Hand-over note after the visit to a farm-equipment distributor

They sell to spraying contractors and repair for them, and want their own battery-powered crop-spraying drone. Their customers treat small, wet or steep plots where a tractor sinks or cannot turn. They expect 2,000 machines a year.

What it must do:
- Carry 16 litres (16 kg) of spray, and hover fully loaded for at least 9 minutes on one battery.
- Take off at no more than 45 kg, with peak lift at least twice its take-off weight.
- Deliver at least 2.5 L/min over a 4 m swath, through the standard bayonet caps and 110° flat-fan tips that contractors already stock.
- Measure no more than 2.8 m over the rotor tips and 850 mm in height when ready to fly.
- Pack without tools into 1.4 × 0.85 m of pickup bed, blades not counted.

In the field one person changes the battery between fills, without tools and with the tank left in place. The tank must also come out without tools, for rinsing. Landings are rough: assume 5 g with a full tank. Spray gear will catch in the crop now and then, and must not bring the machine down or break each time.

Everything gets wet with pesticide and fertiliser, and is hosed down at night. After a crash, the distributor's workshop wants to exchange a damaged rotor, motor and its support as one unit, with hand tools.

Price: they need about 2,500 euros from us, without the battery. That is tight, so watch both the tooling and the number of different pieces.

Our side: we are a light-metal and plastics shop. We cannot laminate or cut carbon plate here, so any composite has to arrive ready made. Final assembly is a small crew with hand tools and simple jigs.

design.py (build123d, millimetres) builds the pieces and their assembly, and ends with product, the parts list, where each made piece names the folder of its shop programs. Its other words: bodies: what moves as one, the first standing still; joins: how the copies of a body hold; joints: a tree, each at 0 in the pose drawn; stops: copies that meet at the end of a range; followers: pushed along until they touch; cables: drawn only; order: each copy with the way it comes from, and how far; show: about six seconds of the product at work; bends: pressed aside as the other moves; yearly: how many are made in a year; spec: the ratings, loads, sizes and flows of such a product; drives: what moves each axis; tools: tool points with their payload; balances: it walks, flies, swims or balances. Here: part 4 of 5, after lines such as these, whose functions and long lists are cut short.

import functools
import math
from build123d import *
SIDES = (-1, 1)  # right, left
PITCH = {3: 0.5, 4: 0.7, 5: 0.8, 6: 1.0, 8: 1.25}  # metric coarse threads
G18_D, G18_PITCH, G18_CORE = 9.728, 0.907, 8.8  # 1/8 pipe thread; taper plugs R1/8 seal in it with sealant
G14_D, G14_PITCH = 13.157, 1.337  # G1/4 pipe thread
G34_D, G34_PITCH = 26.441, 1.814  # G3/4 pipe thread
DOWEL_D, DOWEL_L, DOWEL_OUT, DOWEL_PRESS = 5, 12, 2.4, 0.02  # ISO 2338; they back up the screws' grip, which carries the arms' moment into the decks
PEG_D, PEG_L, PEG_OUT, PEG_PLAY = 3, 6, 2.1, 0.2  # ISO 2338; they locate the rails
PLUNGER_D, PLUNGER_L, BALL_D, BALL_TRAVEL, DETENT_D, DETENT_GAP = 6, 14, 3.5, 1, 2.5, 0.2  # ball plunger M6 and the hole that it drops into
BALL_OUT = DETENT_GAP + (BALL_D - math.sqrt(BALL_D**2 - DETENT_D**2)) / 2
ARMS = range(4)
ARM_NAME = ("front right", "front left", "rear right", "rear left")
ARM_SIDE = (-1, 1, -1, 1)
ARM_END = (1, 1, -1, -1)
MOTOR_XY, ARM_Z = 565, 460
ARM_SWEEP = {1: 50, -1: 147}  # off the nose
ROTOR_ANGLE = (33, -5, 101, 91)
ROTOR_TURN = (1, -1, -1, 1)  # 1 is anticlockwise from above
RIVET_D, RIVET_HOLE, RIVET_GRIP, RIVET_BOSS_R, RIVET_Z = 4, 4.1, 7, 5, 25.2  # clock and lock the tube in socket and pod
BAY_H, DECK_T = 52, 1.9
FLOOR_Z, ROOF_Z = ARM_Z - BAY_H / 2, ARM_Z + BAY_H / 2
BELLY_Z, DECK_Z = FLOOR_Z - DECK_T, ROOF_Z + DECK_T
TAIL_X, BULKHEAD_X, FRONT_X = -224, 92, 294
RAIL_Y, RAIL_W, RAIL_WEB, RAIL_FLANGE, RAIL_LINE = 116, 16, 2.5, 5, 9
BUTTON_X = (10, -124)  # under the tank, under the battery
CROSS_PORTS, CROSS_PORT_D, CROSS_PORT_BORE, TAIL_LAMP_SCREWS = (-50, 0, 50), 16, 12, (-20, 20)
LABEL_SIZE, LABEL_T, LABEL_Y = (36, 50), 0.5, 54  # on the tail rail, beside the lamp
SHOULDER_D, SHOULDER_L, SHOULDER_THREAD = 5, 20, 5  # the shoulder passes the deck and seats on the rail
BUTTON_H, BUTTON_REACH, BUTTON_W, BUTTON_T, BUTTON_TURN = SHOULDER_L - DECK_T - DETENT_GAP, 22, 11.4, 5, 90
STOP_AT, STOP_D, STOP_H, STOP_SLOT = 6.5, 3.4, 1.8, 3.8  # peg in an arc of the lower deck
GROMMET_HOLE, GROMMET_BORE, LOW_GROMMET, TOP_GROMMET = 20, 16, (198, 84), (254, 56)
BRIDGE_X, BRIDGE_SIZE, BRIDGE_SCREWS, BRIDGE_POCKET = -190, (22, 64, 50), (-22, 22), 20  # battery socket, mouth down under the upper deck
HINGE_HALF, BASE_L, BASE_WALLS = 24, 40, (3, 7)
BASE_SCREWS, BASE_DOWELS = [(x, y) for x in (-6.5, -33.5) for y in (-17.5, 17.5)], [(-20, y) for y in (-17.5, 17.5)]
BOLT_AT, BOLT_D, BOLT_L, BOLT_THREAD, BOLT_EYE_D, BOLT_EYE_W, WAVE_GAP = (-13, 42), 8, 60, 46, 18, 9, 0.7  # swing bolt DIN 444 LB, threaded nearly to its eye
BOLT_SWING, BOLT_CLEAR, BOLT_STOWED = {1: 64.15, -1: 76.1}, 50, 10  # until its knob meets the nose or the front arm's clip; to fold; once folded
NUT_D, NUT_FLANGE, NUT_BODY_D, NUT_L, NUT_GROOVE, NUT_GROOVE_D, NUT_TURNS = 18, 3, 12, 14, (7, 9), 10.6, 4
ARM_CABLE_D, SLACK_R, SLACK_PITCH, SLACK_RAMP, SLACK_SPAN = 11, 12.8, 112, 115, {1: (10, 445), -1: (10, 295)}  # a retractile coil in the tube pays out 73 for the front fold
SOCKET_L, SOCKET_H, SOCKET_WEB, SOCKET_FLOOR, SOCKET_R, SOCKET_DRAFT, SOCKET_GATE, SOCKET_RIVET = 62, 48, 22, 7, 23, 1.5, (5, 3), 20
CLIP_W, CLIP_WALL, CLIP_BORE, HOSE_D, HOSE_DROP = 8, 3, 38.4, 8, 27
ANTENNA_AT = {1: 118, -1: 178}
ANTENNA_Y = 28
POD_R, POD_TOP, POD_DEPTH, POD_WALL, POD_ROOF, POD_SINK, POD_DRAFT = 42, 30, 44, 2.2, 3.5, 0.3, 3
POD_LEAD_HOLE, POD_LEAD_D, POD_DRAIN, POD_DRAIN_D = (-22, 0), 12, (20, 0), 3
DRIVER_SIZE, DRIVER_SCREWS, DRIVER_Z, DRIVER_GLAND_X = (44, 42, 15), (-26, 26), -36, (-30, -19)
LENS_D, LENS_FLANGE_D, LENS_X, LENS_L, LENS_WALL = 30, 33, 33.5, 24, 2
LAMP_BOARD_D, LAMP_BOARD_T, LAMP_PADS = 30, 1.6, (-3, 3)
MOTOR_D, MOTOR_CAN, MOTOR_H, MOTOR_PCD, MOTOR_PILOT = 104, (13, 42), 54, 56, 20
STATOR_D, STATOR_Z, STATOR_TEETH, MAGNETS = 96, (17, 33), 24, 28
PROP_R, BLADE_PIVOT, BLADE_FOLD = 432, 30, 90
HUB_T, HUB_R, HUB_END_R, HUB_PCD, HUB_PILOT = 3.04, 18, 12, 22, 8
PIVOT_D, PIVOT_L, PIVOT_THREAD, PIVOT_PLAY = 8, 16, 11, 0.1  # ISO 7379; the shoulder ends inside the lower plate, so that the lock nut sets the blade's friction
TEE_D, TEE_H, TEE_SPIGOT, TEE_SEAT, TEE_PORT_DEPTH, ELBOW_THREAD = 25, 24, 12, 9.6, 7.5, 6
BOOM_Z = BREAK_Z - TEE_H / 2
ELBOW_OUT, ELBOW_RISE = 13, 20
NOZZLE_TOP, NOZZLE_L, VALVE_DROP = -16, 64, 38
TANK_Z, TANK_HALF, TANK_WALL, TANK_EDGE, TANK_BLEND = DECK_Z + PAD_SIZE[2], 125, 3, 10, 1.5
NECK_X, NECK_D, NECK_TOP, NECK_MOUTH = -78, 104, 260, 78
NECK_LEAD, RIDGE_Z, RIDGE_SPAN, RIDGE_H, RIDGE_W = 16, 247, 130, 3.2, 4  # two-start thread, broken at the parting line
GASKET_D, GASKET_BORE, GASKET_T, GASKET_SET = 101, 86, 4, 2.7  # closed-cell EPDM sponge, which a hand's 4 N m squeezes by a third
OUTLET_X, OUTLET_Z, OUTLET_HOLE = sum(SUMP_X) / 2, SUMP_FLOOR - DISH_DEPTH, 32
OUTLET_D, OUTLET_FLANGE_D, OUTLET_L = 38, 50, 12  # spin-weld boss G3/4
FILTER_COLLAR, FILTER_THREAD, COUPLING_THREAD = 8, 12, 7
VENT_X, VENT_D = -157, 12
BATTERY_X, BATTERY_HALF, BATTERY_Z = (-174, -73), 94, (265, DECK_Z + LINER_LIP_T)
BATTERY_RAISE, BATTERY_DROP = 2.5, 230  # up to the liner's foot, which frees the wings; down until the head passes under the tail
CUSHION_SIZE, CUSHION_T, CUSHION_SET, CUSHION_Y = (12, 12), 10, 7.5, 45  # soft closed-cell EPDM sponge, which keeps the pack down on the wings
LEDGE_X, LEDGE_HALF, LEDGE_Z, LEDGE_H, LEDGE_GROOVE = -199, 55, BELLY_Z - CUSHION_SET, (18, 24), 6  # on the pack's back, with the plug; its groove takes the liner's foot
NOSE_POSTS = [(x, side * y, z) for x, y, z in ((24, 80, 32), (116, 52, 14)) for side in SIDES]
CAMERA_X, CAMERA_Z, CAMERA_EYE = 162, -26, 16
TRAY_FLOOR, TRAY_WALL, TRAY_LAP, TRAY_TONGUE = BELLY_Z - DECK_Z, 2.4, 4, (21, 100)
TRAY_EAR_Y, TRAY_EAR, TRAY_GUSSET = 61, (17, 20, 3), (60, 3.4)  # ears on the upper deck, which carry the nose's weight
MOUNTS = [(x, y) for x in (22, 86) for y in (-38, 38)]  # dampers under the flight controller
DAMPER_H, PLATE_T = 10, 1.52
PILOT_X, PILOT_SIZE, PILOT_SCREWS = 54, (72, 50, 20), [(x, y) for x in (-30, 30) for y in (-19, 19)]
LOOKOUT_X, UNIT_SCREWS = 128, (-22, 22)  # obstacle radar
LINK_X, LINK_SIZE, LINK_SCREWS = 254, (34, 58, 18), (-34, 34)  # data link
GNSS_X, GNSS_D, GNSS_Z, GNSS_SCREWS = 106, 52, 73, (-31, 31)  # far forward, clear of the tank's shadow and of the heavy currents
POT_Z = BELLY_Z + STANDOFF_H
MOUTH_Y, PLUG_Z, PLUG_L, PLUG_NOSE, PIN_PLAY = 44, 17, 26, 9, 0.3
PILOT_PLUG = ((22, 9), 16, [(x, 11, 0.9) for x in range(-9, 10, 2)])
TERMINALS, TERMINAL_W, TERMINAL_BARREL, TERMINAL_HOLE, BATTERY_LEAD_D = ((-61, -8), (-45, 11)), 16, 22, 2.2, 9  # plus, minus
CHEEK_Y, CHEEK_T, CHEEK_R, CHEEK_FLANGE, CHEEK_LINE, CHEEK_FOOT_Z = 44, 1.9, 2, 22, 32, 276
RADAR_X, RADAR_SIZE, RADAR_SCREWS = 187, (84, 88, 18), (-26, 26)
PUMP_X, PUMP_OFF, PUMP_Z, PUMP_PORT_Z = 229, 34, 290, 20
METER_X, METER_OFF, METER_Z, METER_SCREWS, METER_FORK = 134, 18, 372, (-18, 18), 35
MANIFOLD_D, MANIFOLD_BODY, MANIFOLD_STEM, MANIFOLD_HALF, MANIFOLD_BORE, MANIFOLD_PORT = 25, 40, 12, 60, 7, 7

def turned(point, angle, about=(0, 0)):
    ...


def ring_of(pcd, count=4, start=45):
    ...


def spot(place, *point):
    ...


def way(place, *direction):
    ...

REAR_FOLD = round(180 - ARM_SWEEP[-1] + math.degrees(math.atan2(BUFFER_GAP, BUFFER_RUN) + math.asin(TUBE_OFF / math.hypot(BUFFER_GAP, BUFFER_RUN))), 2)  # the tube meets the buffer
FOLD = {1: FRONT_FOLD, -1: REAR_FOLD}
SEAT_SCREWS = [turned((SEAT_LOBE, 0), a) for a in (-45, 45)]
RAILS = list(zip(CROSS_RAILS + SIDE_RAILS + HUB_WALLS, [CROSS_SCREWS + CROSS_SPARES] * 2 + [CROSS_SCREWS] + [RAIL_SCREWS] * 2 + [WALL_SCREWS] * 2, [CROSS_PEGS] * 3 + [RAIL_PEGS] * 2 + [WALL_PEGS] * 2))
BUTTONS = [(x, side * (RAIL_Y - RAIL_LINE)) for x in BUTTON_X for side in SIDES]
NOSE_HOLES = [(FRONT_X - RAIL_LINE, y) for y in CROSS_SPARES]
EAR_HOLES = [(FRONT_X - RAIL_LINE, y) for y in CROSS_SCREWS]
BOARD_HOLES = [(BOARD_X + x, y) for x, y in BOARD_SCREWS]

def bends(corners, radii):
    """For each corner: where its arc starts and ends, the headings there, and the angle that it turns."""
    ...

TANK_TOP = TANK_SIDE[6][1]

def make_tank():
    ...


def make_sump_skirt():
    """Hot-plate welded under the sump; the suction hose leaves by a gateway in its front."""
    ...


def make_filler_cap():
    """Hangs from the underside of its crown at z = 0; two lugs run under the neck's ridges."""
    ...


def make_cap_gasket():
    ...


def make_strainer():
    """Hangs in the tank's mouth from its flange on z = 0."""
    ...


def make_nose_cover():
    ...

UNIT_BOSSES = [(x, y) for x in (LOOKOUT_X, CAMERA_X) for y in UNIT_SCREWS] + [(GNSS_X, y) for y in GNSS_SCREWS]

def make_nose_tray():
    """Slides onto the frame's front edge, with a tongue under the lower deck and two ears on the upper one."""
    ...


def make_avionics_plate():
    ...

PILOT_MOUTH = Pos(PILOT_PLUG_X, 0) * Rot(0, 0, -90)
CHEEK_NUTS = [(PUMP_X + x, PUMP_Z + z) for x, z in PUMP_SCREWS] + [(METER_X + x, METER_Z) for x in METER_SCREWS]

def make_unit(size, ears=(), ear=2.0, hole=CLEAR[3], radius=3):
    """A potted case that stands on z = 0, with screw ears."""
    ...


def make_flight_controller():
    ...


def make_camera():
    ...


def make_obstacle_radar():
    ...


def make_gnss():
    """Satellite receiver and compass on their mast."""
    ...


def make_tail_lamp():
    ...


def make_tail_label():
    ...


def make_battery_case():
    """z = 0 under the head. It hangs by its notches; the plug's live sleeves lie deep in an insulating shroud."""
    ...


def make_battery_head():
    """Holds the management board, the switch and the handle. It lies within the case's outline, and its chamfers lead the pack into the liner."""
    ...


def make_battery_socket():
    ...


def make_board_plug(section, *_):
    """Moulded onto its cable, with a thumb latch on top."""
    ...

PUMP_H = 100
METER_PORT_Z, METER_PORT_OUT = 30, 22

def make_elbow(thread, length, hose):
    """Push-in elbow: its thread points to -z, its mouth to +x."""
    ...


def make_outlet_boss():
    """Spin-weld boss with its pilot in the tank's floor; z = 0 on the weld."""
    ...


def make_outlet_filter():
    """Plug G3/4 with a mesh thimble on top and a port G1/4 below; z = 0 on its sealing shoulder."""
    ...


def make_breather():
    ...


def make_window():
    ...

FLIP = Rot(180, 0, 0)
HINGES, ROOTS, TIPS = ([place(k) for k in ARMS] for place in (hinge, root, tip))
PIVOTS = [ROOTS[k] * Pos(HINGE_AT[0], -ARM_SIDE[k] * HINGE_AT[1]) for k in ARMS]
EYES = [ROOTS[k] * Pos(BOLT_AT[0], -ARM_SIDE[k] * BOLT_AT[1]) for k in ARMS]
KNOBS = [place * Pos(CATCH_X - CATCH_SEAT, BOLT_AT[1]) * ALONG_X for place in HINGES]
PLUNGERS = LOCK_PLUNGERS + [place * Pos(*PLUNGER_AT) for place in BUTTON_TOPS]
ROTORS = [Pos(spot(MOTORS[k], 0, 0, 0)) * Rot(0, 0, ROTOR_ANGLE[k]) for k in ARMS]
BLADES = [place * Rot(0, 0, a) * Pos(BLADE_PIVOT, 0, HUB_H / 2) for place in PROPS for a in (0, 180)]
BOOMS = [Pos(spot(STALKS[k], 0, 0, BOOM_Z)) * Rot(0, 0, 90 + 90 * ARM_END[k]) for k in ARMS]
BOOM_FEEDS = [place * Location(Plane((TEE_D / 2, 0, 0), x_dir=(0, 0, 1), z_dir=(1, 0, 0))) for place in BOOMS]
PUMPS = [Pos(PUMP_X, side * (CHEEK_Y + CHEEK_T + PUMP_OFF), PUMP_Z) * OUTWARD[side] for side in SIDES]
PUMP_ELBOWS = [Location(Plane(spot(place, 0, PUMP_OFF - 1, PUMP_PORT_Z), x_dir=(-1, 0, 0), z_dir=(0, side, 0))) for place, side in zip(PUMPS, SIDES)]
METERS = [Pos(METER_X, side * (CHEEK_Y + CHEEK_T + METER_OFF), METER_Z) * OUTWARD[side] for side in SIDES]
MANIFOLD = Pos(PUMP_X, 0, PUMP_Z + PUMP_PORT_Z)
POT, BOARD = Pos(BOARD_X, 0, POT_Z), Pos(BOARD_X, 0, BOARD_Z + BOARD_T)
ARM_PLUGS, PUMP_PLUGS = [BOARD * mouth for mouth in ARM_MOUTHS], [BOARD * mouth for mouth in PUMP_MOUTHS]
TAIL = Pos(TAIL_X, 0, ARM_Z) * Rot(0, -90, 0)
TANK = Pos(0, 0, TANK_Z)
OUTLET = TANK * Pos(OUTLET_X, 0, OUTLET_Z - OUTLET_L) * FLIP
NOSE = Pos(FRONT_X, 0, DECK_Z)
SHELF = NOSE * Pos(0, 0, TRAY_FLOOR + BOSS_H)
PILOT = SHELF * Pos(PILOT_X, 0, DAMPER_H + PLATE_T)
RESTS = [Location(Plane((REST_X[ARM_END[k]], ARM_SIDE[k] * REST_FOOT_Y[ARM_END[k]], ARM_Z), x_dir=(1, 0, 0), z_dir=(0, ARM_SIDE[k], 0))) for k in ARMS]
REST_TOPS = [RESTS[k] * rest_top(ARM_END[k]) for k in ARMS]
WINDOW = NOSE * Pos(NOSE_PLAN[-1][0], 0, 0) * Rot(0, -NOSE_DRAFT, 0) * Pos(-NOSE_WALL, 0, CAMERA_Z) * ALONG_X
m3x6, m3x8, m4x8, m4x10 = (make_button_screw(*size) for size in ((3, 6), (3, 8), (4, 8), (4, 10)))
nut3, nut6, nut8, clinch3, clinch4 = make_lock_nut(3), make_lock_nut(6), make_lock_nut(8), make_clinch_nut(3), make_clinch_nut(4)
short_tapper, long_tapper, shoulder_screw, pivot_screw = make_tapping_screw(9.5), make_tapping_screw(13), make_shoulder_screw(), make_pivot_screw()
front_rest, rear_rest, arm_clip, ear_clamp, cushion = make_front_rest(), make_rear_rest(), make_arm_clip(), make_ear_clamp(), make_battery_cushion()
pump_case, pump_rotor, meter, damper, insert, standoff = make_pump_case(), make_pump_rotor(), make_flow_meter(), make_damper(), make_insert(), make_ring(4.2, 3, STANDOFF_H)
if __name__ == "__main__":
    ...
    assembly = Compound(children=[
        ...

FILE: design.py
        BOARD * PILOT_MOUTH * make_board_plug(*PILOT_PLUG),  # Pilot plug-1
        Pos(BRIDGE_X, 0, ROOF_Z) * FLIP * make_battery_socket(),  # Battery socket-1
        *[Pos(BRIDGE_X, y, DECK_Z) * m4x10 for y in BRIDGE_SCREWS],  # Battery socket screw
        *[Pos(BRIDGE_X, side * CUSHION_Y, LEDGE_Z + (CUSHION_SET - CUSHION_T) / 2) * cushion for side in SIDES],  # Battery cushion
        TAIL * make_tail_lamp(),  # Tail lamp-1
        *[TAIL * Pos(0, y, 2) * m3x8 for y in TAIL_LAMP_SCREWS],  # Tail lamp screw
        *[TAIL * Pos(0, y, -RAIL_WEB) * FLIP * clinch3 for y in TAIL_LAMP_SCREWS],  # Tail lamp nut
        TAIL * Pos(0, LABEL_Y, 0) * make_tail_label(),  # Tail label-1
        Pos(LINK_X, 0, DECK_Z) * make_unit(LINK_SIZE, LINK_SCREWS),  # Data link-1
        *[Pos(LINK_X, y, ROOF_Z) * FLIP * clinch3 for y in LINK_SCREWS],  # Link nut
        *[Pos(LINK_X, y, DECK_Z + 2) * m3x6 for y in LINK_SCREWS],  # Link screw
        NOSE * make_nose_tray(),  # Nose tray-1
        *[Pos(*at, BELLY_Z - TRAY_WALL) * FLIP * m4x10 for at in NOSE_HOLES],  # Tray screw
        *[Pos(*at, DECK_Z + TRAY_EAR[2]) * m4x10 for at in EAR_HOLES],  # Ear screw
        *[SHELF * Pos(*at) * insert for at in MOUNTS],  # Tray insert
        *[SHELF * Pos(*at) * damper for at in MOUNTS],  # Damper
        PILOT * Pos(0, 0, -PLATE_T) * make_avionics_plate(),  # Avionics plate-1
        *[SHELF * Pos(*at, DAMPER_H + PLATE_T) * nut3 for at in MOUNTS],  # Damper nut
        PILOT * make_flight_controller(),  # Flight controller-1
        *[PILOT * Pos(*at, -PLATE_T) * FLIP * m3x8 for at in PILOT_SCREWS],  # Avionics screw
        SHELF * Pos(LOOKOUT_X, 0, 0) * make_obstacle_radar(),  # Obstacle radar-1
        SHELF * Pos(CAMERA_X, 0, 0) * make_camera(),  # Camera-1
        SHELF * Pos(GNSS_X, 0, 0) * make_gnss(),  # Satellite receiver-1
        *[SHELF * Pos(*at, 2) * short_tapper for at in UNIT_BOSSES],  # Sensor screw
        NOSE * make_nose_cover(),  # Nose cover-1
        WINDOW * make_window(),  # Camera window-1
        *[NOSE * Pos(x, y, z - TRAY_WALL) * FLIP * long_tapper for x, y, z in NOSE_POSTS],  # Cover screw
        Pos(0, 0, BATTERY_Z[1]) * make_battery_case(),  # Battery case-1
        Pos(0, 0, BATTERY_Z[1]) * make_battery_head(),  # Battery head-1
        TANK * make_tank(),  # Tank-1
        TANK * make_sump_skirt(),  # Sump skirt-1
        TANK * Pos(NECK_X, 0, NECK_TOP) * make_strainer(),  # Strainer-1
        TANK * Pos(NECK_X, 0, NECK_TOP + (GASKET_SET - GASKET_T) / 2) * make_cap_gasket(),  # Cap gasket-1
        TANK * Pos(NECK_X, 0, NECK_TOP + GASKET_SET) * make_filler_cap(),  # Filler cap-1
        TANK * Pos(VENT_X, 0, TANK_TOP) * make_breather(),  # Breather-1
        TANK * Pos(OUTLET_X, 0, OUTLET_Z) * make_outlet_boss(),  # Outlet boss-1
        OUTLET * FLIP * make_outlet_filter(),  # Outlet filter-1
        OUTLET * Pos(0, 0, FILTER_COLLAR) * make_elbow(G14_D, COUPLING_THREAD, 10),  # Quick coupling-1
    ])


# ---- Product

def of(piece, k=0, count=1):
    """The names of the k-th set of count copies."""
    return [f"{piece}-{k * count + n + 1}" for n in range(count)]


def one(piece, k=0):
    return f"{piece}-{k + 1}"


def thread(male, d, pitch, start, end):
    return {"male": male, "d": d, "pitch": pitch, "from": list(start), "to": list(end)}


def made(name, material, finish, **more):
    return {name: {"folder": name.lower().replace(" ", "_").replace("-", "_"), "material": material, "finish": finish, **more}}


def bought(name, what, finish=None, grams=None, **more):
    return {name: {"bought": what, **({"finish": finish} if finish else {}), **({"grams": grams} if grams else {}), **more}}


def put(names, direction, travel):
    return {"put": [names] if isinstance(names, str) else list(names), "from": list(direction), "travel": travel}


ABOVE, BELOW, AHEAD, BEHIND = (0, 0, 1), (0, 0, -1), (1, 0, 0), (-1, 0, 0)
ANODISED, BLACK, HOSE = "black anodised", "black plastic", "#d9d4ad plastic"
MOTOR = "brushless outrunner motor 9616, 100 rpm/V, 52 V 2500 W, 4500 W peak, N42SH magnets in a steel can, 0.2 mm laminations, IP67"
PUMP = "diaphragm pump with brushless motor 52 V 60 W, 4 L/min, FKM valves, bypass valve 4 bar, IP67"
PROPELLER = "folding propeller blade 34 x 11, carbon laminate with a bonded steel bush, sold in balanced pairs, proof load 8 kN"
PLUNGER = "stainless ball plunger M6 x 14 with thread-locking patch, spring 19 to 28 N"
BATTERY = "lithium-polymer battery 14S 51.8 V 22 Ah 20 C with fuse, protection board, current shunt, thermistor, CAN port and switch, IP66"
TUBES = of("Front tube", 0, 2) + of("Rear tube", 0, 2)
ANTENNAS = of("Control antenna", 0, 2) + of("Link antenna", 0, 2)
LENSES = of("Red lens", 0, 2) + of("Green lens", 0, 2)
BLADE_NAMES = of("CCW blade", 0, 2) + of("CW blade", 0, 4) + of("CCW blade", 1, 2)
BUTTON_NAMES = [f"{side} {what} button" for what in ("tank", "battery") for side in ("right", "left")]
PUMP_NAMES = ("right pump", "left pump")
REST_NAMES = of("Front rest", 0, 2) + of("Rear rest", 0, 2)
RAIL_NAMES = of("Cross rail", 0, 3) + of("Side rail", 0, 2) + of("Hub wall", 0, 2)
TANK_SET = ["Tank-1", "Sump skirt-1", "Strainer-1", "Breather-1", "Outlet boss-1", "Outlet filter-1", "Quick coupling-1"]
STOWED = [(ARM_SIDE[k] * ARM_SWEEP[ARM_END[k]] - ROTOR_ANGLE[k]) * ROTOR_TURN[k] % 180 for k in ARMS]  # blades in line with the arm

pieces = {
    **made("Lower deck", "aluminium 6061-T6", ANODISED), **made("Upper deck", "aluminium 6061-T6", ANODISED),
    **made("Side rail", "aluminium 6063-T6", ANODISED), **made("Cross rail", "aluminium 6063-T6", ANODISED), **made("Hub wall", "aluminium 6063-T6", ANODISED),
    **made("Leg seat", "aluminium 6061-T6", ANODISED), **made("Bay liner", "PP", BLACK), **made("Tank pad", "silicone", "black rubber"), **made("Turn button", "PA6-GF30", BLACK),
    **made("Hub lid", "rubber EPDM", "black rubber"), **made("Front rest", "aluminium 6061-T6", ANODISED), **made("Rear rest", "aluminium 6061-T6", ANODISED),
    **made("Right leg", "aluminium 6061-T6", "black paint"), **made("Left leg", "aluminium 6061-T6", "black paint"), **made("Foot", "rubber EPDM", "black rubber"),
    **made("Hinge base", "aluminium 6061-T6", ANODISED), **made("Arm socket", "aluminium A380", "black paint"), **made("Lock knob", "PA6-GF30", BLACK),
    **made("Knob nut", "brass C360", "nickel", threads=[thread(False, BOLT_D, PITCH[BOLT_D], (0, 0, 0), (0, 0, NUT_L))]), **made("Hinge pin", "stainless steel 420", "stainless steel"), **made("Hose clip", "rubber EPDM", "black rubber"),
    **made("Pod top", "aluminium A380", "black paint"), **made("Pod bowl", "aluminium A380", "black paint"),
    **made("Red lens", "PC", "#7a1020 plastic", folder="lens"), **made("Green lens", "PC", "#35e8a8 plastic", folder="lens"), **made("Lamp board", "FR4", "white plastic"),
    **made("Hub plate", "aluminium 6061-T6", ANODISED), **made("Hub spacer", "aluminium 6061-T6", ANODISED), **made("Blade washer", "PET", "white plastic"),
    **made("Stalk", "PA6-GF30", BLACK), **made("Break-away sleeve", "silicone", "#d8d6cc plastic"), **made("Boom tee", "aluminium 6061-T6", "aluminium"), **made("Boom", "aluminium 6061-T6", "aluminium"),
    **made("Right cheek", "aluminium 5052-H32", ANODISED), **made("Left cheek", "aluminium 5052-H32", ANODISED), **made("Manifold", "acetal (POM)", BLACK),
    **made("Distribution board", "FR4", "green plastic"), **made("Board tray", "PBT-GF30", BLACK), **made("Avionics plate", "aluminium 5052-H32", ANODISED),
    **made("Nose tray", "ASA", BLACK), **made("Nose cover", "ASA", "#d01414 plastic"),
    **made("Tank", "HDPE", "#f1f0e6 plastic"), **made("Sump skirt", "HDPE", "#f1f0e6 plastic"), **made("Filler cap", "PP", "#f1f0e6 plastic"),
    **made("Strainer", "PP", "white plastic"), **made("Cap gasket", "foam", "black rubber"), **made("Battery cushion", "foam", "black rubber"),
    **bought("Front tube", "carbon fibre tube 40 x 37 x 450 with an insulating glass outer ply, drilled", "#232428 plastic", 126, material="carbon fibre"),
    **bought("Rear tube", "carbon fibre tube 40 x 37 x 685 with an insulating glass outer ply, drilled", "#232428 plastic", 192, material="carbon fibre"),
    **bought("CCW blade", f"anticlockwise {PROPELLER}", "#3c3e46 plastic", 75, material="carbon fibre"), **bought("CW blade", f"clockwise {PROPELLER}", "#3c3e46 plastic", 75, material="carbon fibre"),
    **bought("Motor base", MOTOR, ANODISED, 115, threads=[thread(False, 4, 0.7, (*at, 0), (*at, 7)) for at in ring_of(MOTOR_PCD)]),
    **bought("Motor stator", MOTOR, "steel", 290), **bought("Motor winding", MOTOR, "copper", 150), **bought("Motor magnets", MOTOR, "steel", 62),
    **bought("Motor bell", MOTOR, ANODISED, 170, threads=[thread(False, 4, 0.7, (*at, MOTOR_H), (*at, MOTOR_H - 11)) for at in ring_of(HUB_PCD)]),
    **bought("Motor bearing outer ring", MOTOR, "steel", 15), **bought("Motor bearing inner ring", MOTOR, "steel", 7),
    **bought("Speed controller", "field-oriented speed controller for 14S, 100 V transistors, 80 A, 120 A peak, potted IP67, with 12 V lamp output", "dark grey paint", 75),
    **bought("Pump case", PUMP, BLACK, 260, threads=[thread(False, G18_D, G18_PITCH, (0, PUMP_OFF - 1, PUMP_PORT_Z), (0, PUMP_OFF - 9, PUMP_PORT_Z))]), **bought("Pump rotor", PUMP, ANODISED, 80),
    **bought("Flow meter", "turbine flow meter 5 V with push-in ports 8 mm, IP66", BLACK, 35),
    **bought("Hose elbow", "push-in elbow R1/8 for 8 mm hose", BLACK, 6, threads=[thread(True, G18_D, G18_PITCH, (0, 0, 0), (0, 0, -ELBOW_THREAD))]),
    **bought("Bleed valve", "manual air bleed valve R1/8, FKM seal", BLACK, 4, threads=[thread(True, G18_D, G18_PITCH, (0, 0, 0), (0, 0, -ELBOW_THREAD))]),
    **bought("Suction fitting", "push-in fitting R1/8 for 10 mm hose", BLACK, 6, threads=[thread(True, G18_D, G18_PITCH, (0, 0, 0), (0, 0, -MANIFOLD_PORT))]),
    **bought("Empty sensor", "optical liquid sensor 5 V R1/8, IP66", BLACK, 6, threads=[thread(True, G18_D, G18_PITCH, (0, 0, 0), (0, 0, -MANIFOLD_PORT))]),
    **bought("Quick coupling", "self-sealing quick coupling elbow G1/4 for 10 mm hose", "#d8d6cc plastic", 12, threads=[thread(True, G14_D, G14_PITCH, (0, 0, 0), (0, 0, -COUPLING_THREAD))]),
    **bought("Boom elbow", "compression elbow R1/8 for 3/8 inch tube, with gripper ring", BLACK, 8, threads=[thread(True, G18_D, G18_PITCH, (0, 0, NOZZLE_TOP), (0, 0, NOZZLE_TOP - 6))]),
    **bought("Nozzle body", "nozzle body G1/8 with anti-drip diaphragm valve", BLACK, 16, threads=[thread(False, G18_D, G18_PITCH, (0, 0, 0), (0, 0, -7))]),
    **bought("Nozzle cap", "bayonet nozzle cap", "#1e96e0 plastic", 5), **bought("Nozzle tip", "flat fan nozzle tip 110-01", "#1e96e0 plastic", 2),
    **bought("Outlet boss", "spin-weld tank boss G3/4", "#f1f0e6 plastic", 17, material="HDPE", threads=[thread(False, G34_D, G34_PITCH, (0, 0, -OUTLET_L), (0, 0, TANK_WALL))]),
    **bought("Outlet filter", "tank outlet filter G3/4 x G1/4, 100 mesh, with FKM seal", "#f1f0e6 plastic", 14, material="PP",
             threads=[thread(True, G34_D, G34_PITCH, (0, 0, 0), (0, 0, FILTER_THREAD)), thread(False, G14_D, G14_PITCH, (0, 0, -FILTER_COLLAR), (0, 0, 0))]),
    **bought("Breather", "snap-in tank breather valve 12 mm", "#f1f0e6 plastic", 4, material="PP"),
    **bought("Battery case", BATTERY, "#8b909c plastic", 5600), **bought("Battery head", BATTERY, "#34363f plastic", 900),
    **bought("Battery socket", "anti-spark blind-mate battery socket 60 V 250 A, 400 A peak, shrouded, with 2 power and 4 signal contacts, floating, with lip seal, IP66 when mated", BLACK, 70, threads=[thread(False, 4, 0.7, (0, y, 0), (0, y, 9)) for y in BRIDGE_SCREWS]),
    **bought("Battery terminal", "insulated 16-pin board power terminal 250 A, 400 A peak, with sealed crimp barrel", BLACK, 22),
    **bought("Motor outlet", "sealed board socket IP67, 2 x 100 A and 2 signal contacts", BLACK, 16), **bought("Motor plug", "latching plug IP67, 2 x 100 A and 2 signal contacts", BLACK, 14),
    **bought("Pump outlet", "sealed board socket IP67, 3 x 10 A", BLACK, 5), **bought("Pump plug", "latching plug IP67, 3 x 10 A", BLACK, 4),
    **bought("Pilot outlet", "sealed board socket IP67, 10 x 3 A", BLACK, 8), **bought("Pilot plug", "latching plug IP67, 10 x 3 A", BLACK, 7),
    **bought("Potting", "heat-conducting polyurethane potting compound", "black rubber", 240, material="polyurethane"),
    **bought("Flight controller", "flight controller 12 V 4 W with two supply inputs, inertial sensors and barometer, sealed case and sockets IP67", "dark grey paint", 90, threads=[thread(False, 3, 0.5, (*at, 0), (*at, 8)) for at in PILOT_SCREWS]),
    **bought("Data link", "radio control and data link 12 V 3 W, IP67", "dark grey paint", 50), **bought("Satellite receiver", "GNSS receiver with compass on mast 5 V 1 W, IP67", BLACK, 45),
    **bought("Obstacle radar", "obstacle radar 24 GHz 12 V 2 W, IP67", BLACK, 45), **bought("Terrain radar", "terrain radar 24 GHz 12 V 2 W, IP67", BLACK, 95),
    **bought("Camera", "pilot camera 12 V 2 W, IP67", BLACK, 30), **bought("Camera window", "glass disc 15.7 x 2", "clear", 1, material="glass"),
    **bought("Tail lamp", "status lamp with sealed USB-C port 5 V 1 W, IP66", "grey plastic", 8),
    **bought("Tail label", "self-adhesive polyester label 50 x 36, printed under a clear film: Hold a skid down with one foot while you raise the battery", "#f2c200 plastic", 1, material="PET"),
    **bought("Control antenna", "rod antenna 2.4 GHz with 40 mm tube clamp", BLACK, 14), **bought("Link antenna", "rod antenna 900 MHz with 40 mm tube clamp", BLACK, 26),
    **bought("Hinge bush", "flanged plain bush 8 x 10 x 7.5, bronze with PTFE lining", "bronze", 2.5, material="phosphor bronze"),
    **bought("Arm buffer", "rubber buffer 20 x 30 M4", "black rubber", 12, threads=[thread(True, 4, 0.7, (0, 0, 0), (0, 0, -6))]),
    **bought("Arm clip", "spring clip for 40 mm tube, plastic-coated, 120 N", BLACK, 12, material="stainless spring steel 301", flexible=True),
    **bought("Ear clamp", "stepless ear clamp 18.5 x 7", "stainless steel", 2, material="stainless steel 304"), **bought("Arm grommet", "oblong grommet 44 x 28", "black rubber", 3, material="rubber EPDM"),
    **bought("Damper", "vibration damper bobbin 10 x 10 M3", "black rubber", 2, threads=[thread(True, 3, 0.5, (0, 0, 0), (0, 0, -4)), thread(True, 3, 0.5, (0, 0, DAMPER_H), (0, 0, DAMPER_H + 6))]),
    **bought("Grommet", "grommet 20 x 16", "black rubber", 1, material="rubber EPDM"), **bought("Rail grommet", "grommet 16 x 12", "black rubber", 1, material="rubber EPDM"),
    **bought("Base grommet", "grommet 25 x 21", "black rubber", 1.5, material="rubber EPDM"),
    **bought("Shoulder screw", "shoulder screw 5 x 20 M4, stainless", "stainless steel", 5, threads=[thread(True, 4, 0.7, (0, 0, 0), (0, 0, -SHOULDER_THREAD))]),
    **bought("Pivot screw", "shoulder screw ISO 7379 8 x 16 M6, class 12.9, zinc flake", "black stainless steel", 13, threads=[thread(True, 6, 1, (0, 0, -PIVOT_L), (0, 0, -PIVOT_L - PIVOT_THREAD))]),
    **bought("Swing bolt", "swing bolt DIN 444 LB M8 x 60, stainless A4-70", "stainless steel", 33, material="stainless steel 316",
             threads=[thread(True, BOLT_D, PITCH[BOLT_D], (BOLT_L - BOLT_THREAD, 0, 0), (BOLT_L, 0, 0))]),
    **bought("Plunger", PLUNGER, "stainless steel", 1.8, material="stainless steel 303", threads=[thread(True, PLUNGER_D, 1, (0, 0, 0), (0, 0, -PLUNGER_L))]),
    **bought("Plunger ball", PLUNGER, "stainless steel", 0.2, material="stainless steel 420"),
    **bought("Button bumper", "push-in stem bumper 7 x 3", "black rubber", 0.2, material="rubber EPDM"), **bought("Cable bush", "slit bell-mouth snap bush 25 x 14", BLACK, 3, material="PA6"),
    **bought("Base dowel", f"ISO2338 {DOWEL_D}x{DOWEL_L}", "stainless steel"), **bought("Rail peg", f"ISO2338 {PEG_D}x{PEG_L}", "stainless steel"),
    **bought("Socket rivet", f"RIVET {RIVET_D}x{RIVET_GRIP}", "black stainless steel"), **bought("Pod rivet", f"RIVET {RIVET_D}x{RIVET_GRIP}", "black stainless steel"),
    **bought("E-clip", "DIN6799 6"), **bought("Buffer nut", "CLINCH M4"), **bought("Tail lamp nut", "CLINCH M3"),
    **bought("Wave washer", "DIN137 M8", "stainless steel"), **bought("Stop nut", "ISO7040 M8", "stainless steel"), **bought("Pivot washer", "ISO7089 M6", "stainless steel"),
    **bought("Pivot nut", "ISO7040 M6"), **bought("Damper nut", "ISO10511 M3"), **bought("Standoff", "STANDOFF M3x8"), **bought("Tray insert", "INSERT M3x4"),
    **bought("Cheek nut", "CLINCH M4"), **bought("Pump nut", "CLINCH M3"), **bought("Radar nut", "CLINCH M3"), **bought("Link nut", "CLINCH M3"),
}
# These machine screws are stainless A2-70 and go in with medium thread locker, save those that have a lock nut.
# The tray and ear screws have a nylon patch in its place, because liquid locker cracks the tray's ASA.
for size, uses in {
    "ISO7380 M3x6": ("Board", "Link"), "ISO7380 M3x8": ("Controller", "Tail lamp", "Avionics"), "ISO7380 M4x8": ("Rail", "Cheek"), "ISO7380 M4x10": ("Liner", "Battery socket", "Tray", "Ear"),
    "ISO7380 M5x8": ("Clip",), "ISO7380 M5x10": ("Post", "Rest"), "ISO7380 M5x35": ("Leg",), "ISO4762 M3x8": ("Pump", "Meter", "Radar"), "ISO4762 M3x10": ("Stalk",), "ISO4762 M4x10": ("Motor",),
    "ISO4762 M4x16": ("Pod",), "ISO4762 M4x25": ("Hub",), "TAPPING 2.9x9.5": ("Sensor",), "TAPPING 2.9x13": ("Cover",),
}.items():
    for use in uses:
        pieces.update(bought(f"{use} screw", size, "black stainless steel"))

bodies, joints, stops, drives, followers, joins = {"frame": ["Lower deck-1"]}, [], [], [], [], []
KNOB_OPEN = 360 * NUT_TURNS


def detent(name, n, carrier, track):
    """The ball of plunger n rides on the track, and drops into its holes."""
    bodies[name] = of("Plunger ball", n)
    joints.append({"name": name, "type": "slide", "on": carrier, "moves": name, "at": spot(PLUNGERS[n], 0, 0, 0), "axis": way(PLUNGERS[n], 0, 0, 1), "range": [-BALL_OUT, BALL_TRAVEL - BALL_OUT]})
    followers.append({"joint": name, "between": [one("Plunger ball", n), track], "toward": 1})


for k, name in enumerate(ARM_NAME):
    side, end = ARM_SIDE[k], ARM_END[k]
    bodies[f"{name} bolt"] = [one("Swing bolt", k), one("Stop nut", k)]
    bodies[f"{name} knob"] = [one("Knob nut", k), one("Lock knob", k)]
    bodies[f"{name} arm"] = [TUBES[k], ANTENNAS[k], LENSES[k], one("Cable bush", 2 * k + 1)] + [copy for piece, count in (
        ("Arm socket", 1), ("Plunger", 1), ("Hinge bush", 2), ("Socket rivet", 2), ("Hose clip", 2), ("Pod top", 1), ("Pod rivet", 2), ("Pod bowl", 1), ("Pod screw", 4), ("Speed controller", 1),
        ("Controller screw", 2), ("Lamp board", 1), ("Motor base", 1), ("Motor stator", 1), ("Motor winding", 1), ("Motor bearing outer ring", 2), ("Motor screw", 4), ("Stalk", 1), ("Stalk screw", 4),
        ("Break-away sleeve", 1), ("Ear clamp", 2), ("Boom tee", 1), ("Boom", 1), ("Hose elbow", 1), ("Bleed valve", 1), ("Boom elbow", 2), ("Nozzle body", 2), ("Nozzle tip", 2), ("Nozzle cap", 2))
        for copy in of(piece, k, count)]
    bodies[f"{name} rotor"] = [copy for piece, count in (
        ("Motor bell", 1), ("Motor magnets", 1), ("Motor bearing inner ring", 2), ("Hub plate", 2), ("Hub spacer", 1), ("Blade washer", 4), ("Pivot screw", 2), ("Pivot washer", 2), ("Pivot nut", 2),
        ("Hub screw", 4)) for copy in of(piece, k, count)]
    first = {f"{name} knob": KNOB_OPEN, f"{name} bolt": BOLT_CLEAR, f"{name} rotor": STOWED[k]}
    if end > 0:
        rear = ARM_NAME[k + 2]
        first.update({f"{rear} rotor": STOWED[k + 2], f"{rear} knob": KNOB_OPEN, f"{rear} fold": REAR_FOLD, f"{rear} bolt": BOLT_STOWED})
    joints += [
        {"name": f"{name} bolt", "type": "hinge", "on": "frame", "moves": f"{name} bolt", "at": spot(EYES[k], 0, 0), "axis": [0, 0, -side], "range": [0, BOLT_SWING[end]],
         "after": {f"{name} knob": KNOB_OPEN}, "holds_by": [one("Wave washer", k), one("Swing bolt", k)]},
        {"name": f"{name} knob", "type": "screw", "on": f"{name} bolt", "moves": f"{name} knob", "at": spot(KNOBS[k], 0, 0, 0), "axis": way(KNOBS[k], 0, 0, 1), "pitch": PITCH[BOLT_D], "range": [0, KNOB_OPEN]},
        {"name": f"{name} fold", "type": "hinge", "on": "frame", "moves": f"{name} arm", "at": spot(PIVOTS[k], 0, 0), "axis": [0, 0, side], "range": [0, FOLD[end]], "after": first,
         "holds_by": [one("Knob nut", k), one("Arm socket", k)]},
        {"name": f"{name} rotor", "type": "hinge", "on": f"{name} arm", "moves": f"{name} rotor", "at": spot(ROTORS[k], 0, 0), "axis": [0, 0, ROTOR_TURN[k]]}]
    detent(f"{name} knob detent", k, f"{name} arm", one("Lock knob", k))
    for n in (2 * k, 2 * k + 1):
        blade = f"{name} blade {n % 2 + 1}"
        bodies[blade] = [BLADE_NAMES[n]]
        joints.append({"name": blade, "type": "hinge", "on": f"{name} rotor", "moves": blade, "at": spot(BLADES[n], 0, 0), "axis": [0, 0, 1], "range": [-BLADE_FOLD, BLADE_FOLD],
                       "holds_by": [one("Blade washer", 2 * n + 1), BLADE_NAMES[n]]})
        stops += [{"joint": blade, "at": at, "between": [BLADE_NAMES[n], one("Hub spacer", k)]} for at in (-BLADE_FOLD, BLADE_FOLD)]
        joins += [[one("Hinge bush", n), one("Arm socket", k), "press"], [one("Hose clip", n), TUBES[k], "press"], [one("Ear clamp", n), one("Break-away sleeve", k), "crimp"],
                  [one("Cable bush", n), one(("Hinge base", "Arm socket")[n % 2], k), "snap"],
                  [one("Boom elbow", n), one("Boom", k), "crimp"],  # its nut closes a gripper ring on the boom
                  [one("Nozzle cap", n), one("Nozzle body", n), "press"]]  # a quarter-turn bayonet
    stops += [{"joint": f"{name} knob", "at": at, "between": [one("Knob nut", k), one(piece, k)]} for at, piece in ((0, "Arm socket"), (KNOB_OPEN, "Stop nut"))]
    stops += [{"joint": f"{name} bolt", "at": 0, "between": [one("Swing bolt", k), one("Arm socket", k)]},
              {"joint": f"{name} bolt", "at": BOLT_SWING[end], "between": [one("Lock knob", k), "Nose cover-1" if end > 0 else one("Arm clip", k - 2)]},
              {"joint": f"{name} fold", "at": 0, "between": [one("Arm socket", k), one("Hinge base", k)]},
              {"joint": f"{name} fold", "at": FOLD[end], "between": [one("Arm socket", k), one("Hinge base", k)] if end > 0 else [TUBES[k], one("Arm buffer", k - 2)]}]
    # Direct drive, 0.095 N m/A: 4.8 N m at 50 A, 9.5 N m at 100 A. The propeller takes 3.6 N m for 95 N in hover at 2900 rpm, and 8.3 N m for 220 N at 4400 rpm.
    drives.append({"joint": f"{name} rotor", "by": [one("Motor stator", k), one("Motor bell", k)], "rated": 4.8, "peak": 9.5, "speed": 26400, "brake": False})
    joins += [[dowel, one("Hinge base", k), "press"] for dowel in of("Base dowel", k, 4)] + [[one("Base grommet", k), one("Hinge base", k), "snap"]]
    joins += [[one("Lock knob", k), one("Knob nut", k), "overmould"], [one("Arm socket", k), TUBES[k], "glue"], [one("Pod top", k), TUBES[k], "glue"],
              [ANTENNAS[k], TUBES[k], "clamp"], [LENSES[k], one("Pod bowl", k), "glue"], [one("Lamp board", k), LENSES[k], "glue"], [one("Break-away sleeve", k), one("Stalk", k), "press"],
              [one("Break-away sleeve", k), one("Boom tee", k), "press"], [one("Boom", k), one("Boom tee", k), "glue"], [one("Foot", k), ("Right leg-1", "Left leg-1")[k % 2], "press"],
              [one("Motor outlet", k), "Distribution board-1", "solder"], [one("Tank pad", k), "Upper deck-1", "glue"], [one("Cheek nut", k), "Lower deck-1", "press"],
              [one("Radar nut", k), ("Right cheek-1", "Left cheek-1")[k // 2], "press"],
              [one("Motor plug", k), one("Motor outlet", k), "press"],  # plugged against its seal and latched
              [one("Tray insert", k), "Nose tray-1", "press"]]  # knurled and set in hot
    button = BUTTON_NAMES[k]
    bodies[button] = [one("Turn button", k), one("Plunger", 4 + k)]
    joints.append({"name": button, "type": "hinge", "on": "frame", "moves": button, "at": [*BUTTONS[k], BELLY_Z], "axis": [0, 0, 1], "range": [0, BUTTON_TURN],
                   "holds_by": [one("Plunger ball", 4 + k), "Lower deck-1"], **({"after": {"battery lift": -BATTERY_RAISE}} if button in BUTTON_NAMES[2:] else {})})
    stops += [{"joint": button, "at": at, "between": [one("Turn button", k), "Lower deck-1"]} for at in (0, BUTTON_TURN)]
    detent(f"{button} detent", 4 + k, button, "Lower deck-1")
for n, button in enumerate(BUTTON_NAMES[:2]):
    bodies[button] += of("Button bumper", n)
    joins.append([one("Button bumper", n), one("Turn button", n), "snap"])
for n, name in enumerate(PUMP_NAMES):
    bodies[name] = of("Pump rotor", n)
    joints.append({"name": name, "type": "hinge", "on": "frame", "moves": name, "at": spot(PUMPS[n], 0, 0, PUMP_H), "axis": [0, 0, 1]})
    drives.append({"joint": name, "by": [one("Pump case", n), one("Pump rotor", n)], "rated": 0.15, "peak": 0.3, "speed": 18000, "brake": False})
    joins += [[one("Pump outlet", n), "Distribution board-1", "solder"], [one("Battery terminal", n), "Distribution board-1", "solder"], [one("Link nut", n), "Upper deck-1", "press"],
              [one("Buffer nut", n), one("Side rail", n), "press"], [one("Tail lamp nut", n), "Cross rail-1", "press"],
              [one("Battery cushion", n), "Lower deck-1", "glue"],  # by its acrylic adhesive back
              ["Manifold-1", one("Pump case", n), "press"],  # the stem plugs into the pump's O-ring, and lies captive between the two pumps
              [one("Pump plug", n), one("Pump outlet", n), "press"]]  # plugged
    joins += [[nut, ("Right cheek-1", "Left cheek-1")[n], "press"] for nut in of("Pump nut", n, len(CHEEK_NUTS))]
joins += [[standoff, "Lower deck-1", "press"] for standoff in of("Standoff", 0, len(BOARD_HOLES))]
joins += [[peg, rail, "press"] for n, rail in enumerate(RAIL_NAMES) for peg in of("Rail peg", n, 2)]
joins += [["Pilot outlet-1", "Distribution board-1", "solder"], ["Potting-1", "Board tray-1", "glue"], ["Potting-1", "Distribution board-1", "glue"], ["Sump skirt-1", "Tank-1", "weld"],
          ["Pilot plug-1", "Pilot outlet-1", "press"]]  # plugged
joins += [["Camera window-1", "Nose cover-1", "glue"], ["Tail label-1", "Cross rail-1", "glue"], ["Breather-1", "Tank-1", "snap"], ["Hub lid-1", "Upper deck-1", "snap"], ["Strainer-1", "Tank-1", "rests"], ["Outlet boss-1", "Tank-1", "weld"],
          ["Battery head-1", "Battery case-1", "glue"],  # one sealed pack, as sold
          ["Cap gasket-1", "Filler cap-1", "press"]]  # stretched over a rib in the cap
bodies.update({"tank": TANK_SET, "filler cap": ["Filler cap-1", "Cap gasket-1"], "battery": ["Battery case-1", "Battery head-1"]})
TANK_LIFT = 300  # the suction hose is parted at its quick coupling first
# Battery change, with tank and hose in place: a hand under the pack raises it, the other opens its two buttons; it is lowered, and drawn out between the rear legs.
joints += [
    {"name": "tank lift", "type": "slide", "on": "frame", "moves": "tank", "at": [BUTTON_X[0], 0, ARM_Z], "axis": [0, 0, 1], "range": [0, TANK_LIFT], "comes_out": True, "holds_by": "hand",
     "after": {name: BUTTON_TURN for name in BUTTON_NAMES[:2]}},
    {"name": "battery lift", "type": "slide", "on": "frame", "moves": "battery", "at": [BUTTON_X[1], 0, ARM_Z], "axis": [0, 0, -1], "range": [-BATTERY_RAISE, BATTERY_DROP], "comes_out": True,
     "holds_by": ["Turn button-3", "Battery case-1"], "after": {name: BUTTON_TURN for name in BUTTON_NAMES[2:]}},
    {"name": "filler cap", "type": "screw", "on": "tank", "moves": "filler cap", "at": spot(TANK, NECK_X, 0, NECK_TOP), "axis": [0, 0, 1], "pitch": NECK_LEAD, "range": [0, 540], "comes_out": True}]
stops += [{"joint": "tank lift", "at": 0, "between": ["Tank-1", "Tank pad-1"]}, {"joint": "battery lift", "at": -BATTERY_RAISE, "between": ["Battery case-1", "Bay liner-1"]}]


def lead(d, finish, *corners):
    """A cable or hose through corners (body, point), each rounded to a little over three diameters."""
    points = [Vector(point) for _, point in corners]
    through = [[corners[0][0], tuple(points[0]), tuple((points[1] - points[0]).normalized())]]
    for (body, _), (start, into, end, out, angle) in zip(corners[1:], bends(points, [3.3 * d] * len(points))):
        through += [[body, tuple(start), tuple(into)], [body, tuple(end), tuple(out)]] if angle > 3 else [[body, tuple(end), tuple(out)]]
    return {"d": d, "finish": finish, "through": through + [[corners[-1][0], tuple(points[-1]), tuple((points[-1] - points[-2]).normalized())]]}


def on(body, place, *points):
    return [(body, spot(place, *point)) for point in points]


def fixed(*points):
    return [("frame", point) for point in points]


def coil_point(end, x):
    """The slack in an arm's cable: a helix that opens from the tube's axis and closes onto it again."""
    first, last = SLACK_SPAN[end]
    radius = SLACK_R * math.sin(math.pi / 2 * min(min(x - first, last - x) / SLACK_RAMP, 1))**2
    return Vector(x, *turned((radius, 0), 360 * (x - first) / SLACK_PITCH))

def arm_cable(k):
    """From the plug through rail and hinge, along the tube, and into the controller's gland."""
    end, arm = ARM_END[k], f"{ARM_NAME[k]} arm"
    plug = spot(ARM_PLUGS[k], 0, PLUG_L, PLUG_Z)
    inboard = (plug[0] - spot(ROOTS[k], 0, 0)[0]) / way(ROOTS[k], 1, 0, 0)[0]
    cable = lead(ARM_CABLE_D, DARK, ("frame", plug), *on("frame", ROOTS[k], (inboard, 0, plug[2] - ARM_Z), (-BASE_L / 2, 0, 0), (-SOCKET_FLOOR, 0, 0)))
    for x in range(SLACK_SPAN[end][0], SLACK_SPAN[end][1] + 1, 15):
        cable["through"].append([arm, spot(ROOTS[k], *coil_point(end, x)), way(ROOTS[k], *(coil_point(end, x + 0.1) - coil_point(end, x - 0.1)).normalized())])
    cable["through"].append([arm, spot(TIPS[k], DRIVER_GLAND_X[0], 0, 0), way(ROOTS[k], 1, 0, 0)])
    return cable


RED, DARK, GREY = "red rubber", "black rubber", "grey rubber"
CHANNEL_Y, LEAD_Z = RAIL_Y - 10, ARM_Z + 13  # inside the side rails; over the plugs
PLUS, MINUS = [spot(BOARD, x, y + TERMINAL_W / 2 - TERMINAL_BARREL, PLUG_Z) for x, y in TERMINALS]


def from_battery(side, z):
    return fixed((BRIDGE_X, side * BRIDGE_SIZE[1] / 2, z), (BRIDGE_X, side * CHANNEL_Y, z))


cables = [lead(BATTERY_LEAD_D, RED, *from_battery(-1, ARM_Z - 11), *fixed((PLUS[0], -CHANNEL_Y, PLUS[2] - 2), PLUS)),
          lead(BATTERY_LEAD_D, DARK, *from_battery(-1, LEAD_Z), *fixed((PLUS[0] + 4, -CHANNEL_Y, LEAD_Z), (PLUS[0] + 4, -64, LEAD_Z), (MINUS[0], -30, MINUS[2]), MINUS))]
for k, name in enumerate(ARM_NAME):
    side, end, arm = ARM_SIDE[k], ARM_END[k], f"{name} arm"
    cables.append(arm_cable(k))
    for x, y in ring_of(5, 3, 0):
        cables.append(lead(4.2, DARK, *on(arm, TIPS[k], (3 + 2 * x, 3 * y, DRIVER_Z + DRIVER_SIZE[2]), (3 + 2 * x, 3 * y, x - 4), (POD_LEAD_HOLE[0] + x, y, 17 + x / 2),
                                          (POD_LEAD_HOLE[0] + x, y, POD_TOP + STATOR_Z[0] - 3.5))))
    for y, finish in zip(LAMP_PADS, (RED, DARK)):
        cables.append(lead(1.4, finish, *on(arm, TIPS[k], (16, y, DRIVER_Z + DRIVER_SIZE[2]), (16, y, 0), (LENS_X - LAMP_BOARD_T, y, 0))))
    port = METERS[k % 2] * Pos(0, 0, METER_PORT_Z) * Rot(0, 0, -side * end * METER_FORK)
    feed = [spot(BOOM_FEEDS[k], ELBOW_RISE + rise, 0, ELBOW_OUT) for rise in (-BOOM_Z - ELBOW_RISE - 22, 0)]
    cables.append(lead(HOSE_D, HOSE, *on("frame", port, (0, METER_PORT_OUT, 0), (0, METER_PORT_OUT + 34, 0)), *on("frame", PIVOTS[k], (-15, 0, -62)), *on(arm, ROOTS[k], (60, 0, -50), (100, 0, -HOSE_DROP)),
                       *on(arm, TIPS[k], (-135, 0, -HOSE_DROP), (-75, 0, -46)), (arm, feed[0]), (arm, feed[1])))
    slot, low = (LINK_X + 3 * end, side * TOP_GROMMET[1]), (LOW_GROMMET[0] + 2 * end, side * (LOW_GROMMET[1] + 5))
    cables.append(lead(2, DARK, *fixed((slot[0], side * LINK_SIZE[1] / 2, DECK_Z + 12), (*slot, DECK_Z + 12), (*slot, LEAD_Z + 6), (*low, LEAD_Z + 6), (*low, BELLY_Z - 11), (low[0], side * 128, BELLY_Z - 11)),
                       *on("frame", PIVOTS[k], (-6, 0, -40)), *on(arm, ROOTS[k], (40, -side * 12, -34), (ANTENNA_AT[end] - 40, -side * ANTENNA_Y, -20), (ANTENNA_AT[end] - 20, -side * ANTENNA_Y, -6), (ANTENNA_AT[end] - 7.5, -side * ANTENNA_Y, -6))))
PILOT_AT = Vector(spot(PILOT, 0, 0, PILOT_SIZE[2] / 2))


def to_pilot(side, x, dy, dz):
    """Through a port of the front rail to a socket in the flight controller's side."""
    y, z = side * CROSS_PORTS[-1] + dy, ARM_Z + dz
    return fixed((FRONT_X - 22, y, z), (PILOT_AT.X + x, y, z), (PILOT_AT.X + x, side * PILOT_SIZE[1] / 2, z))


def up_through(side, dx, dy):
    x, y = LOW_GROMMET[0] + dx, side * (LOW_GROMMET[1] + dy)
    return fixed((x, y, BELLY_Z - 12), (x, y, LEAD_Z + 1))


def along_left_rail(z, y, rise):
    """From the tail, round the liner, and forward over the board at y."""
    return fixed((BRIDGE_X + 4, CHANNEL_Y - 13, z), (BRIDGE_X + 17, CHANNEL_Y, z), (BULKHEAD_X + 22, CHANNEL_Y, z), (BULKHEAD_X + 22, y, LEAD_Z + 2 + rise), (FRONT_X - 60, y, LEAD_Z + 2 + rise))


for n, side in enumerate(SIDES):
    x, y, z = spot(PUMPS[n], 0, 0, 84)
    hole = (LOW_GROMMET[0] + 4.5, side * LOW_GROMMET[1])
    cables.append(lead(4, DARK, *on("frame", PUMP_PLUGS[n], (0, PLUG_L, PLUG_Z), (0, LOW_GROMMET[1] - MOUTH_Y, PLUG_Z)),
                       *fixed((*hole, POT_Z), (*hole, BELLY_Z - 8), (x - 43, y, z + 28), (x - 43, y, z), (x - 25, y, z))))
    x, y, z = spot(METERS[n], 0, 0, 10)
    cables.append(lead(2.5, GREY, *fixed((x + 13, y, z), (x + 36, y, z)), *up_through(side, -4.5, 0), *to_pilot(side, -16, 0, 4)))
    cables.append(lead(HOSE_D, HOSE, *on("frame", PUMP_ELBOWS[n], (ELBOW_RISE, 0, ELBOW_OUT), (ELBOW_RISE + 36, 0, ELBOW_OUT)), *fixed((x, y, PUMP_Z + 16), (x, y, METER_Z - 32))))
x, y, z = spot(OUTLET, ELBOW_RISE, 0, FILTER_COLLAR + ELBOW_OUT)
cables += [
    lead(10, HOSE, *fixed((x, y, z), (x + 52, y, z)), *on("frame", MANIFOLD, (-95, 0, 0), (-MANIFOLD_D / 2 - 20, 0, 0))),
    lead(2.5, GREY, *fixed((RADAR_X - 14, -12, CHEEK_FOOT_Z), (RADAR_X - 14, -12, 395), (RADAR_X - 14, -62, 395)), *up_through(-1, 0, -4.5), *to_pilot(-1, -4, 3, 0)),
    lead(2.5, GREY, *on("frame", MANIFOLD, (MANIFOLD_D / 2 + 12, 0, 0), (MANIFOLD_D / 2 + 26, 0, 0), (MANIFOLD_D / 2 + 26, 0, 85)), *fixed((RADAR_X - 14, 12, 395), (RADAR_X - 14, 62, 395)), *up_through(1, 0, -4.5), *to_pilot(1, -4, -3.5, 0)),
    lead(3, GREY, *fixed((TAIL_X, 0, ARM_Z), (TAIL_X + 19, 0, ARM_Z), (TAIL_X + 19, 50, ARM_Z), (BRIDGE_X + 4, 70, ARM_Z - 6)), *along_left_rail(ARM_Z - 6, 34, 4), *to_pilot(1, 8, 3.5, 0)),
    lead(3, GREY, ("frame", (BRIDGE_X + 4, BRIDGE_SIZE[1] / 2, ARM_Z - 12)), *along_left_rail(ARM_Z - 12, 28, 0), *to_pilot(1, 20, 0, -3.5)),
    lead(6, GREY, *on("frame", BOARD * PILOT_MOUTH, (0, PLUG_L, PLUG_Z), (0, 2 * PLUG_L, PLUG_Z)), *fixed((FRONT_X - 20, 0, ARM_Z), (PILOT_AT.X - PILOT_SIZE[0] / 2, 0, ARM_Z))),
    lead(3, GREY, *fixed((LINK_X + LINK_SIZE[0] / 2, 20, DECK_Z + 12), (PILOT_AT.X - 20, 20, DECK_Z + 12)), *on("frame", PILOT, (-20, 20, PILOT_SIZE[2]))),
    lead(3, GREY, *on("frame", SHELF, (GNSS_X - 20, 0, GNSS_Z), (GNSS_X - 20, 0, DAMPER_H + PLATE_T + PILOT_SIZE[2]))),
    lead(3, GREY, *on("frame", SHELF, (LOOKOUT_X - 7, -10, DAMPER_H + 12)), *on("frame", PILOT, (PILOT_SIZE[0] / 2, -10, 12 - PLATE_T))),
    lead(2.5, GREY, *on("frame", SHELF, (CAMERA_X - 10, 8, 22), (CAMERA_X - 19, 8, 22), (CAMERA_X - 19, 30, 22), (LOOKOUT_X - 22, 30, 22), (LOOKOUT_X - 22, 12, 22)), *on("frame", PILOT, (PILOT_SIZE[0] / 2, 12, 22 - DAMPER_H - PLATE_T))),
]


def group(name, first, *steps):
    return {"group": name, "steps": [{"put": [first] if isinstance(first, str) else first}, *steps]}


def plug_in(name, side):
    """By hand, through the hatch."""
    return {"put": [name], "path": [[0, side * (PLUG_NOSE + 1), 0], [0, 0, BAY_H]]}


def arm_steps(k):
    """Arm k is built aside from its pod's halves, tube, socket and boom, with its cable in it; the plug is passed through base and rail, and the arm is pinned on and locked."""
    name, out, pin_side, lock_side = ARM_NAME[k], way(ROOTS[k], 1, 0, 0), way(HINGES[k], 0, -1, 0), way(HINGES[k], *turned((1, 0), 65), 0)
    back, inboard = [-v for v in out], way(BOOMS[k], 1, 0, 0)
    motor = [copy for piece, count in (("base", 1), ("stator", 1), ("winding", 1), ("bearing outer ring", 2), ("bearing inner ring", 2), ("bell", 1), ("magnets", 1)) for copy in of(f"Motor {piece}", k, count)]
    return [
        group(f"{name} pod top", one("Pod top", k), put(motor, ABOVE, 20), put(of("Motor screw", k, 4), BELOW, 40)),
        group(f"{name} lamp", LENSES[k], put(of("Lamp board", k), back, 10)),
        group(f"{name} pod bowl", one("Pod bowl", k), put(of("Speed controller", k), ABOVE, 50), put(of("Controller screw", k, 2), ABOVE, 50), put(f"@{name} lamp", ABOVE, 30),
              put(of("Stalk", k), BELOW, 20), put(of("Stalk screw", k, 4), BELOW, 20)),
        group(f"{name} socket", one("Arm socket", k), put(one("Hinge bush", 2 * k), ABOVE, 20), put(one("Hinge bush", 2 * k + 1), BELOW, 20),
              put(one("Cable bush", 2 * k + 1), back, 15), put([one("Plunger", k), one("Plunger ball", k)], back, 25)),
        group(f"{name} boom", one("Boom tee", k), put(of("Boom", k), (0, 1, 0), 100), put(of("Hose elbow", k), inboard, 15), put(of("Bleed valve", k), [-v for v in inboard], 15),
              *[put(one("Boom elbow", 2 * k + n), way(BOOMS[k], 0, side, 0), 20) for n, side in enumerate(SIDES)],
              put(of("Nozzle body", k, 2), BELOW, 15), put(of("Nozzle tip", k, 2), BELOW, 10), put(of("Nozzle cap", k, 2), BELOW, 30), put(of("Break-away sleeve", k), ABOVE, 20),
              *[put(clamp, ABOVE, 30) for clamp in of("Ear clamp", k, 2)]),
        group(f"{name} arm", TUBES[k], put(ANTENNAS[k], back, 200), *[put(clip, out, 500) for clip in of("Hose clip", k, 2)], put(f"@{name} socket", back, 65), put(one("Socket rivet", 2 * k), ABOVE, 15),
              put(one("Socket rivet", 2 * k + 1), BELOW, 15), put(f"@{name} pod top", ABOVE, 40), put(of("Pod rivet", k, 2), ABOVE, 15), put(f"@{name} pod bowl", BELOW, 40), put(of("Pod screw", k, 4), BELOW, 25),
              put(f"@{name} boom", BELOW, 20)),
        put(one("Cable bush", 2 * k), out, 15), put(f"@{name} arm", out, 70), put(one("Hinge pin", k), ABOVE, 60), put(one("E-clip", k), pin_side, 9), plug_in(one("Motor plug", k), ARM_SIDE[k]),
        put(of("Swing bolt", k), lock_side, 30), put(of("Wave washer", k), lock_side, 25), put(one("Hinge pin", 4 + k), ABOVE, 60), put(one("E-clip", 4 + k), [-v for v in pin_side], 9),
        group(f"{name} knob", one("Knob nut", k), put(of("Lock knob", k), out, 20)), put(f"@{name} knob", out, 35), put(of("Stop nut", k), out, 15)]


def propeller_steps(k):
    name, washers = f"{ARM_NAME[k]} propeller", of("Blade washer", k, 4)
    return [group(name, one("Hub plate", 2 * k), put(of("Hub spacer", k), ABOVE, 15), put(washers[::2], ABOVE, 15), put(BLADE_NAMES[2 * k:2 * k + 2], ABOVE, 15),
                  put(washers[1::2], ABOVE, 15), put(one("Hub plate", 2 * k + 1), ABOVE, 15), put(of("Pivot screw", k, 2), ABOVE, 30), put(of("Pivot washer", k, 2), BELOW, 15), put(of("Pivot nut", k, 2), BELOW, 15)),
            put(f"@{name}", ABOVE, 25), put(of("Hub screw", k, 4), ABOVE, 30)]


def cheek_steps(n):
    name = ("Right", "Left")[n]
    return [group(f"{name} cheek with nuts", f"{name} cheek-1", put(of("Pump nut", n, len(CHEEK_NUTS)), (0, -SIDES[n], 0), 10), put(of("Radar nut", n, 2), ABOVE, 10)),
            {"put": [f"@{name} cheek with nuts"], "path": [[0, 40 * SIDES[n], 0], [0, 0, -200]]}, put(of("Cheek screw", n, 2), BELOW, 15)]


def pump_steps(n):
    out = (0, SIDES[n], 0)
    return [put(of("Pump case", n) + of("Pump rotor", n), out, 25), put(of("Pump screw", n, 4), out, 15), put(one("Hose elbow", 4 + n), out, 15), put(of("Flow meter", n), out, 20), put(of("Meter screw", n, 2), out, 15),
            plug_in(one("Pump plug", n), SIDES[n])]


def button_steps(n):
    """A tank button goes on open and is turned in over its ledge; a battery button slides into its notch and up between the lips. Its plunger is then screwed up to the deck."""
    name, turn = BUTTON_NAMES[n], {"at": [*BUTTONS[n], BELLY_Z], "axis": [0, 0, 1], "angle": BUTTON_TURN}
    if name in BUTTON_NAMES[:2]:
        steps = [group(name, one("Turn button", n), put(of("Button bumper", n), BELOW, 10)), {**put(f"@{name}", BELOW, 15), "turn": turn}]
    else:
        steps = [{"put": of("Turn button", n), "path": [[0, 0, -STOP_H - 1], [0, ARM_SIDE[n] * BUTTON_REACH * 2, 0]]}]
    return steps + [put(of("Shoulder screw", n), BELOW, 30), put([one("Plunger", 4 + n), one("Plunger ball", 4 + n)], BELOW, 25)]


def rest_steps(k):
    """A rail or hub wall takes the post and the clip for its arm before it goes on the deck."""
    out, top = way(RESTS[k], 0, 0, 1), way(REST_TOPS[k], 0, 0, 1)
    return [put(REST_NAMES[k], out, 10), put(of("Rest screw", k), [-v for v in out], 20), put(of("Arm clip", k), top, 10), put(of("Clip screw", k), top, 50)]


def rail_steps(n, *fittings):
    """Rail n gets its pegs and fittings, is set on the lower deck by the pegs, and is screwed down at once."""
    first = sum(len(screws) for _, screws, _ in RAILS[:n])
    return [group(f"rail {n + 1}", RAIL_NAMES[n], put(of("Rail peg", n, 2), BELOW, 10), *fittings), put(f"@rail {n + 1}", ABOVE, 30),
            put([one("Rail screw", first + s) for s in range(len(RAILS[n][1]))], BELOW, 15)]


order = [{"put": ["Lower deck-1"]}, put(of("Standoff", 0, len(BOARD_HOLES)), BELOW, 15), put(of("Cheek nut", 0, 4), ABOVE, 10), put(of("Grommet", 0, 2), ABOVE, 10),
         *rail_steps(0, put(of("Tail lamp nut", 0, 2), AHEAD, 20)), *rail_steps(1), *rail_steps(2, put(of("Rail grommet", 0, 3), AHEAD, 10))]
for n, side in enumerate(SIDES):
    order += rail_steps(3 + n, put(of("Buffer nut", n), (0, -side, 0), 20), put(of("Arm grommet", n, 2), (0, side, 0), 10), *rest_steps(n + 2)) + rail_steps(5 + n, *rest_steps(n))
for k, name in enumerate(ARM_NAME):
    dowels = of("Base dowel", k, 4)
    order += [group(f"{name} hinge base", one("Hinge base", k), put(dowels[::2], BELOW, 15), put(dowels[1::2], ABOVE, 15), put(of("Base grommet", k), way(ROOTS[k], -1, 0, 0), 10)),
              put(f"@{name} hinge base", ABOVE, 60), put(of("Post screw", k, len(BASE_SCREWS)), BELOW, 15), put(of("Leg seat", k), ABOVE, 30), put(of("Post screw", 2 * len(BASE_SCREWS) + k, len(SEAT_SCREWS)), BELOW, 15)]
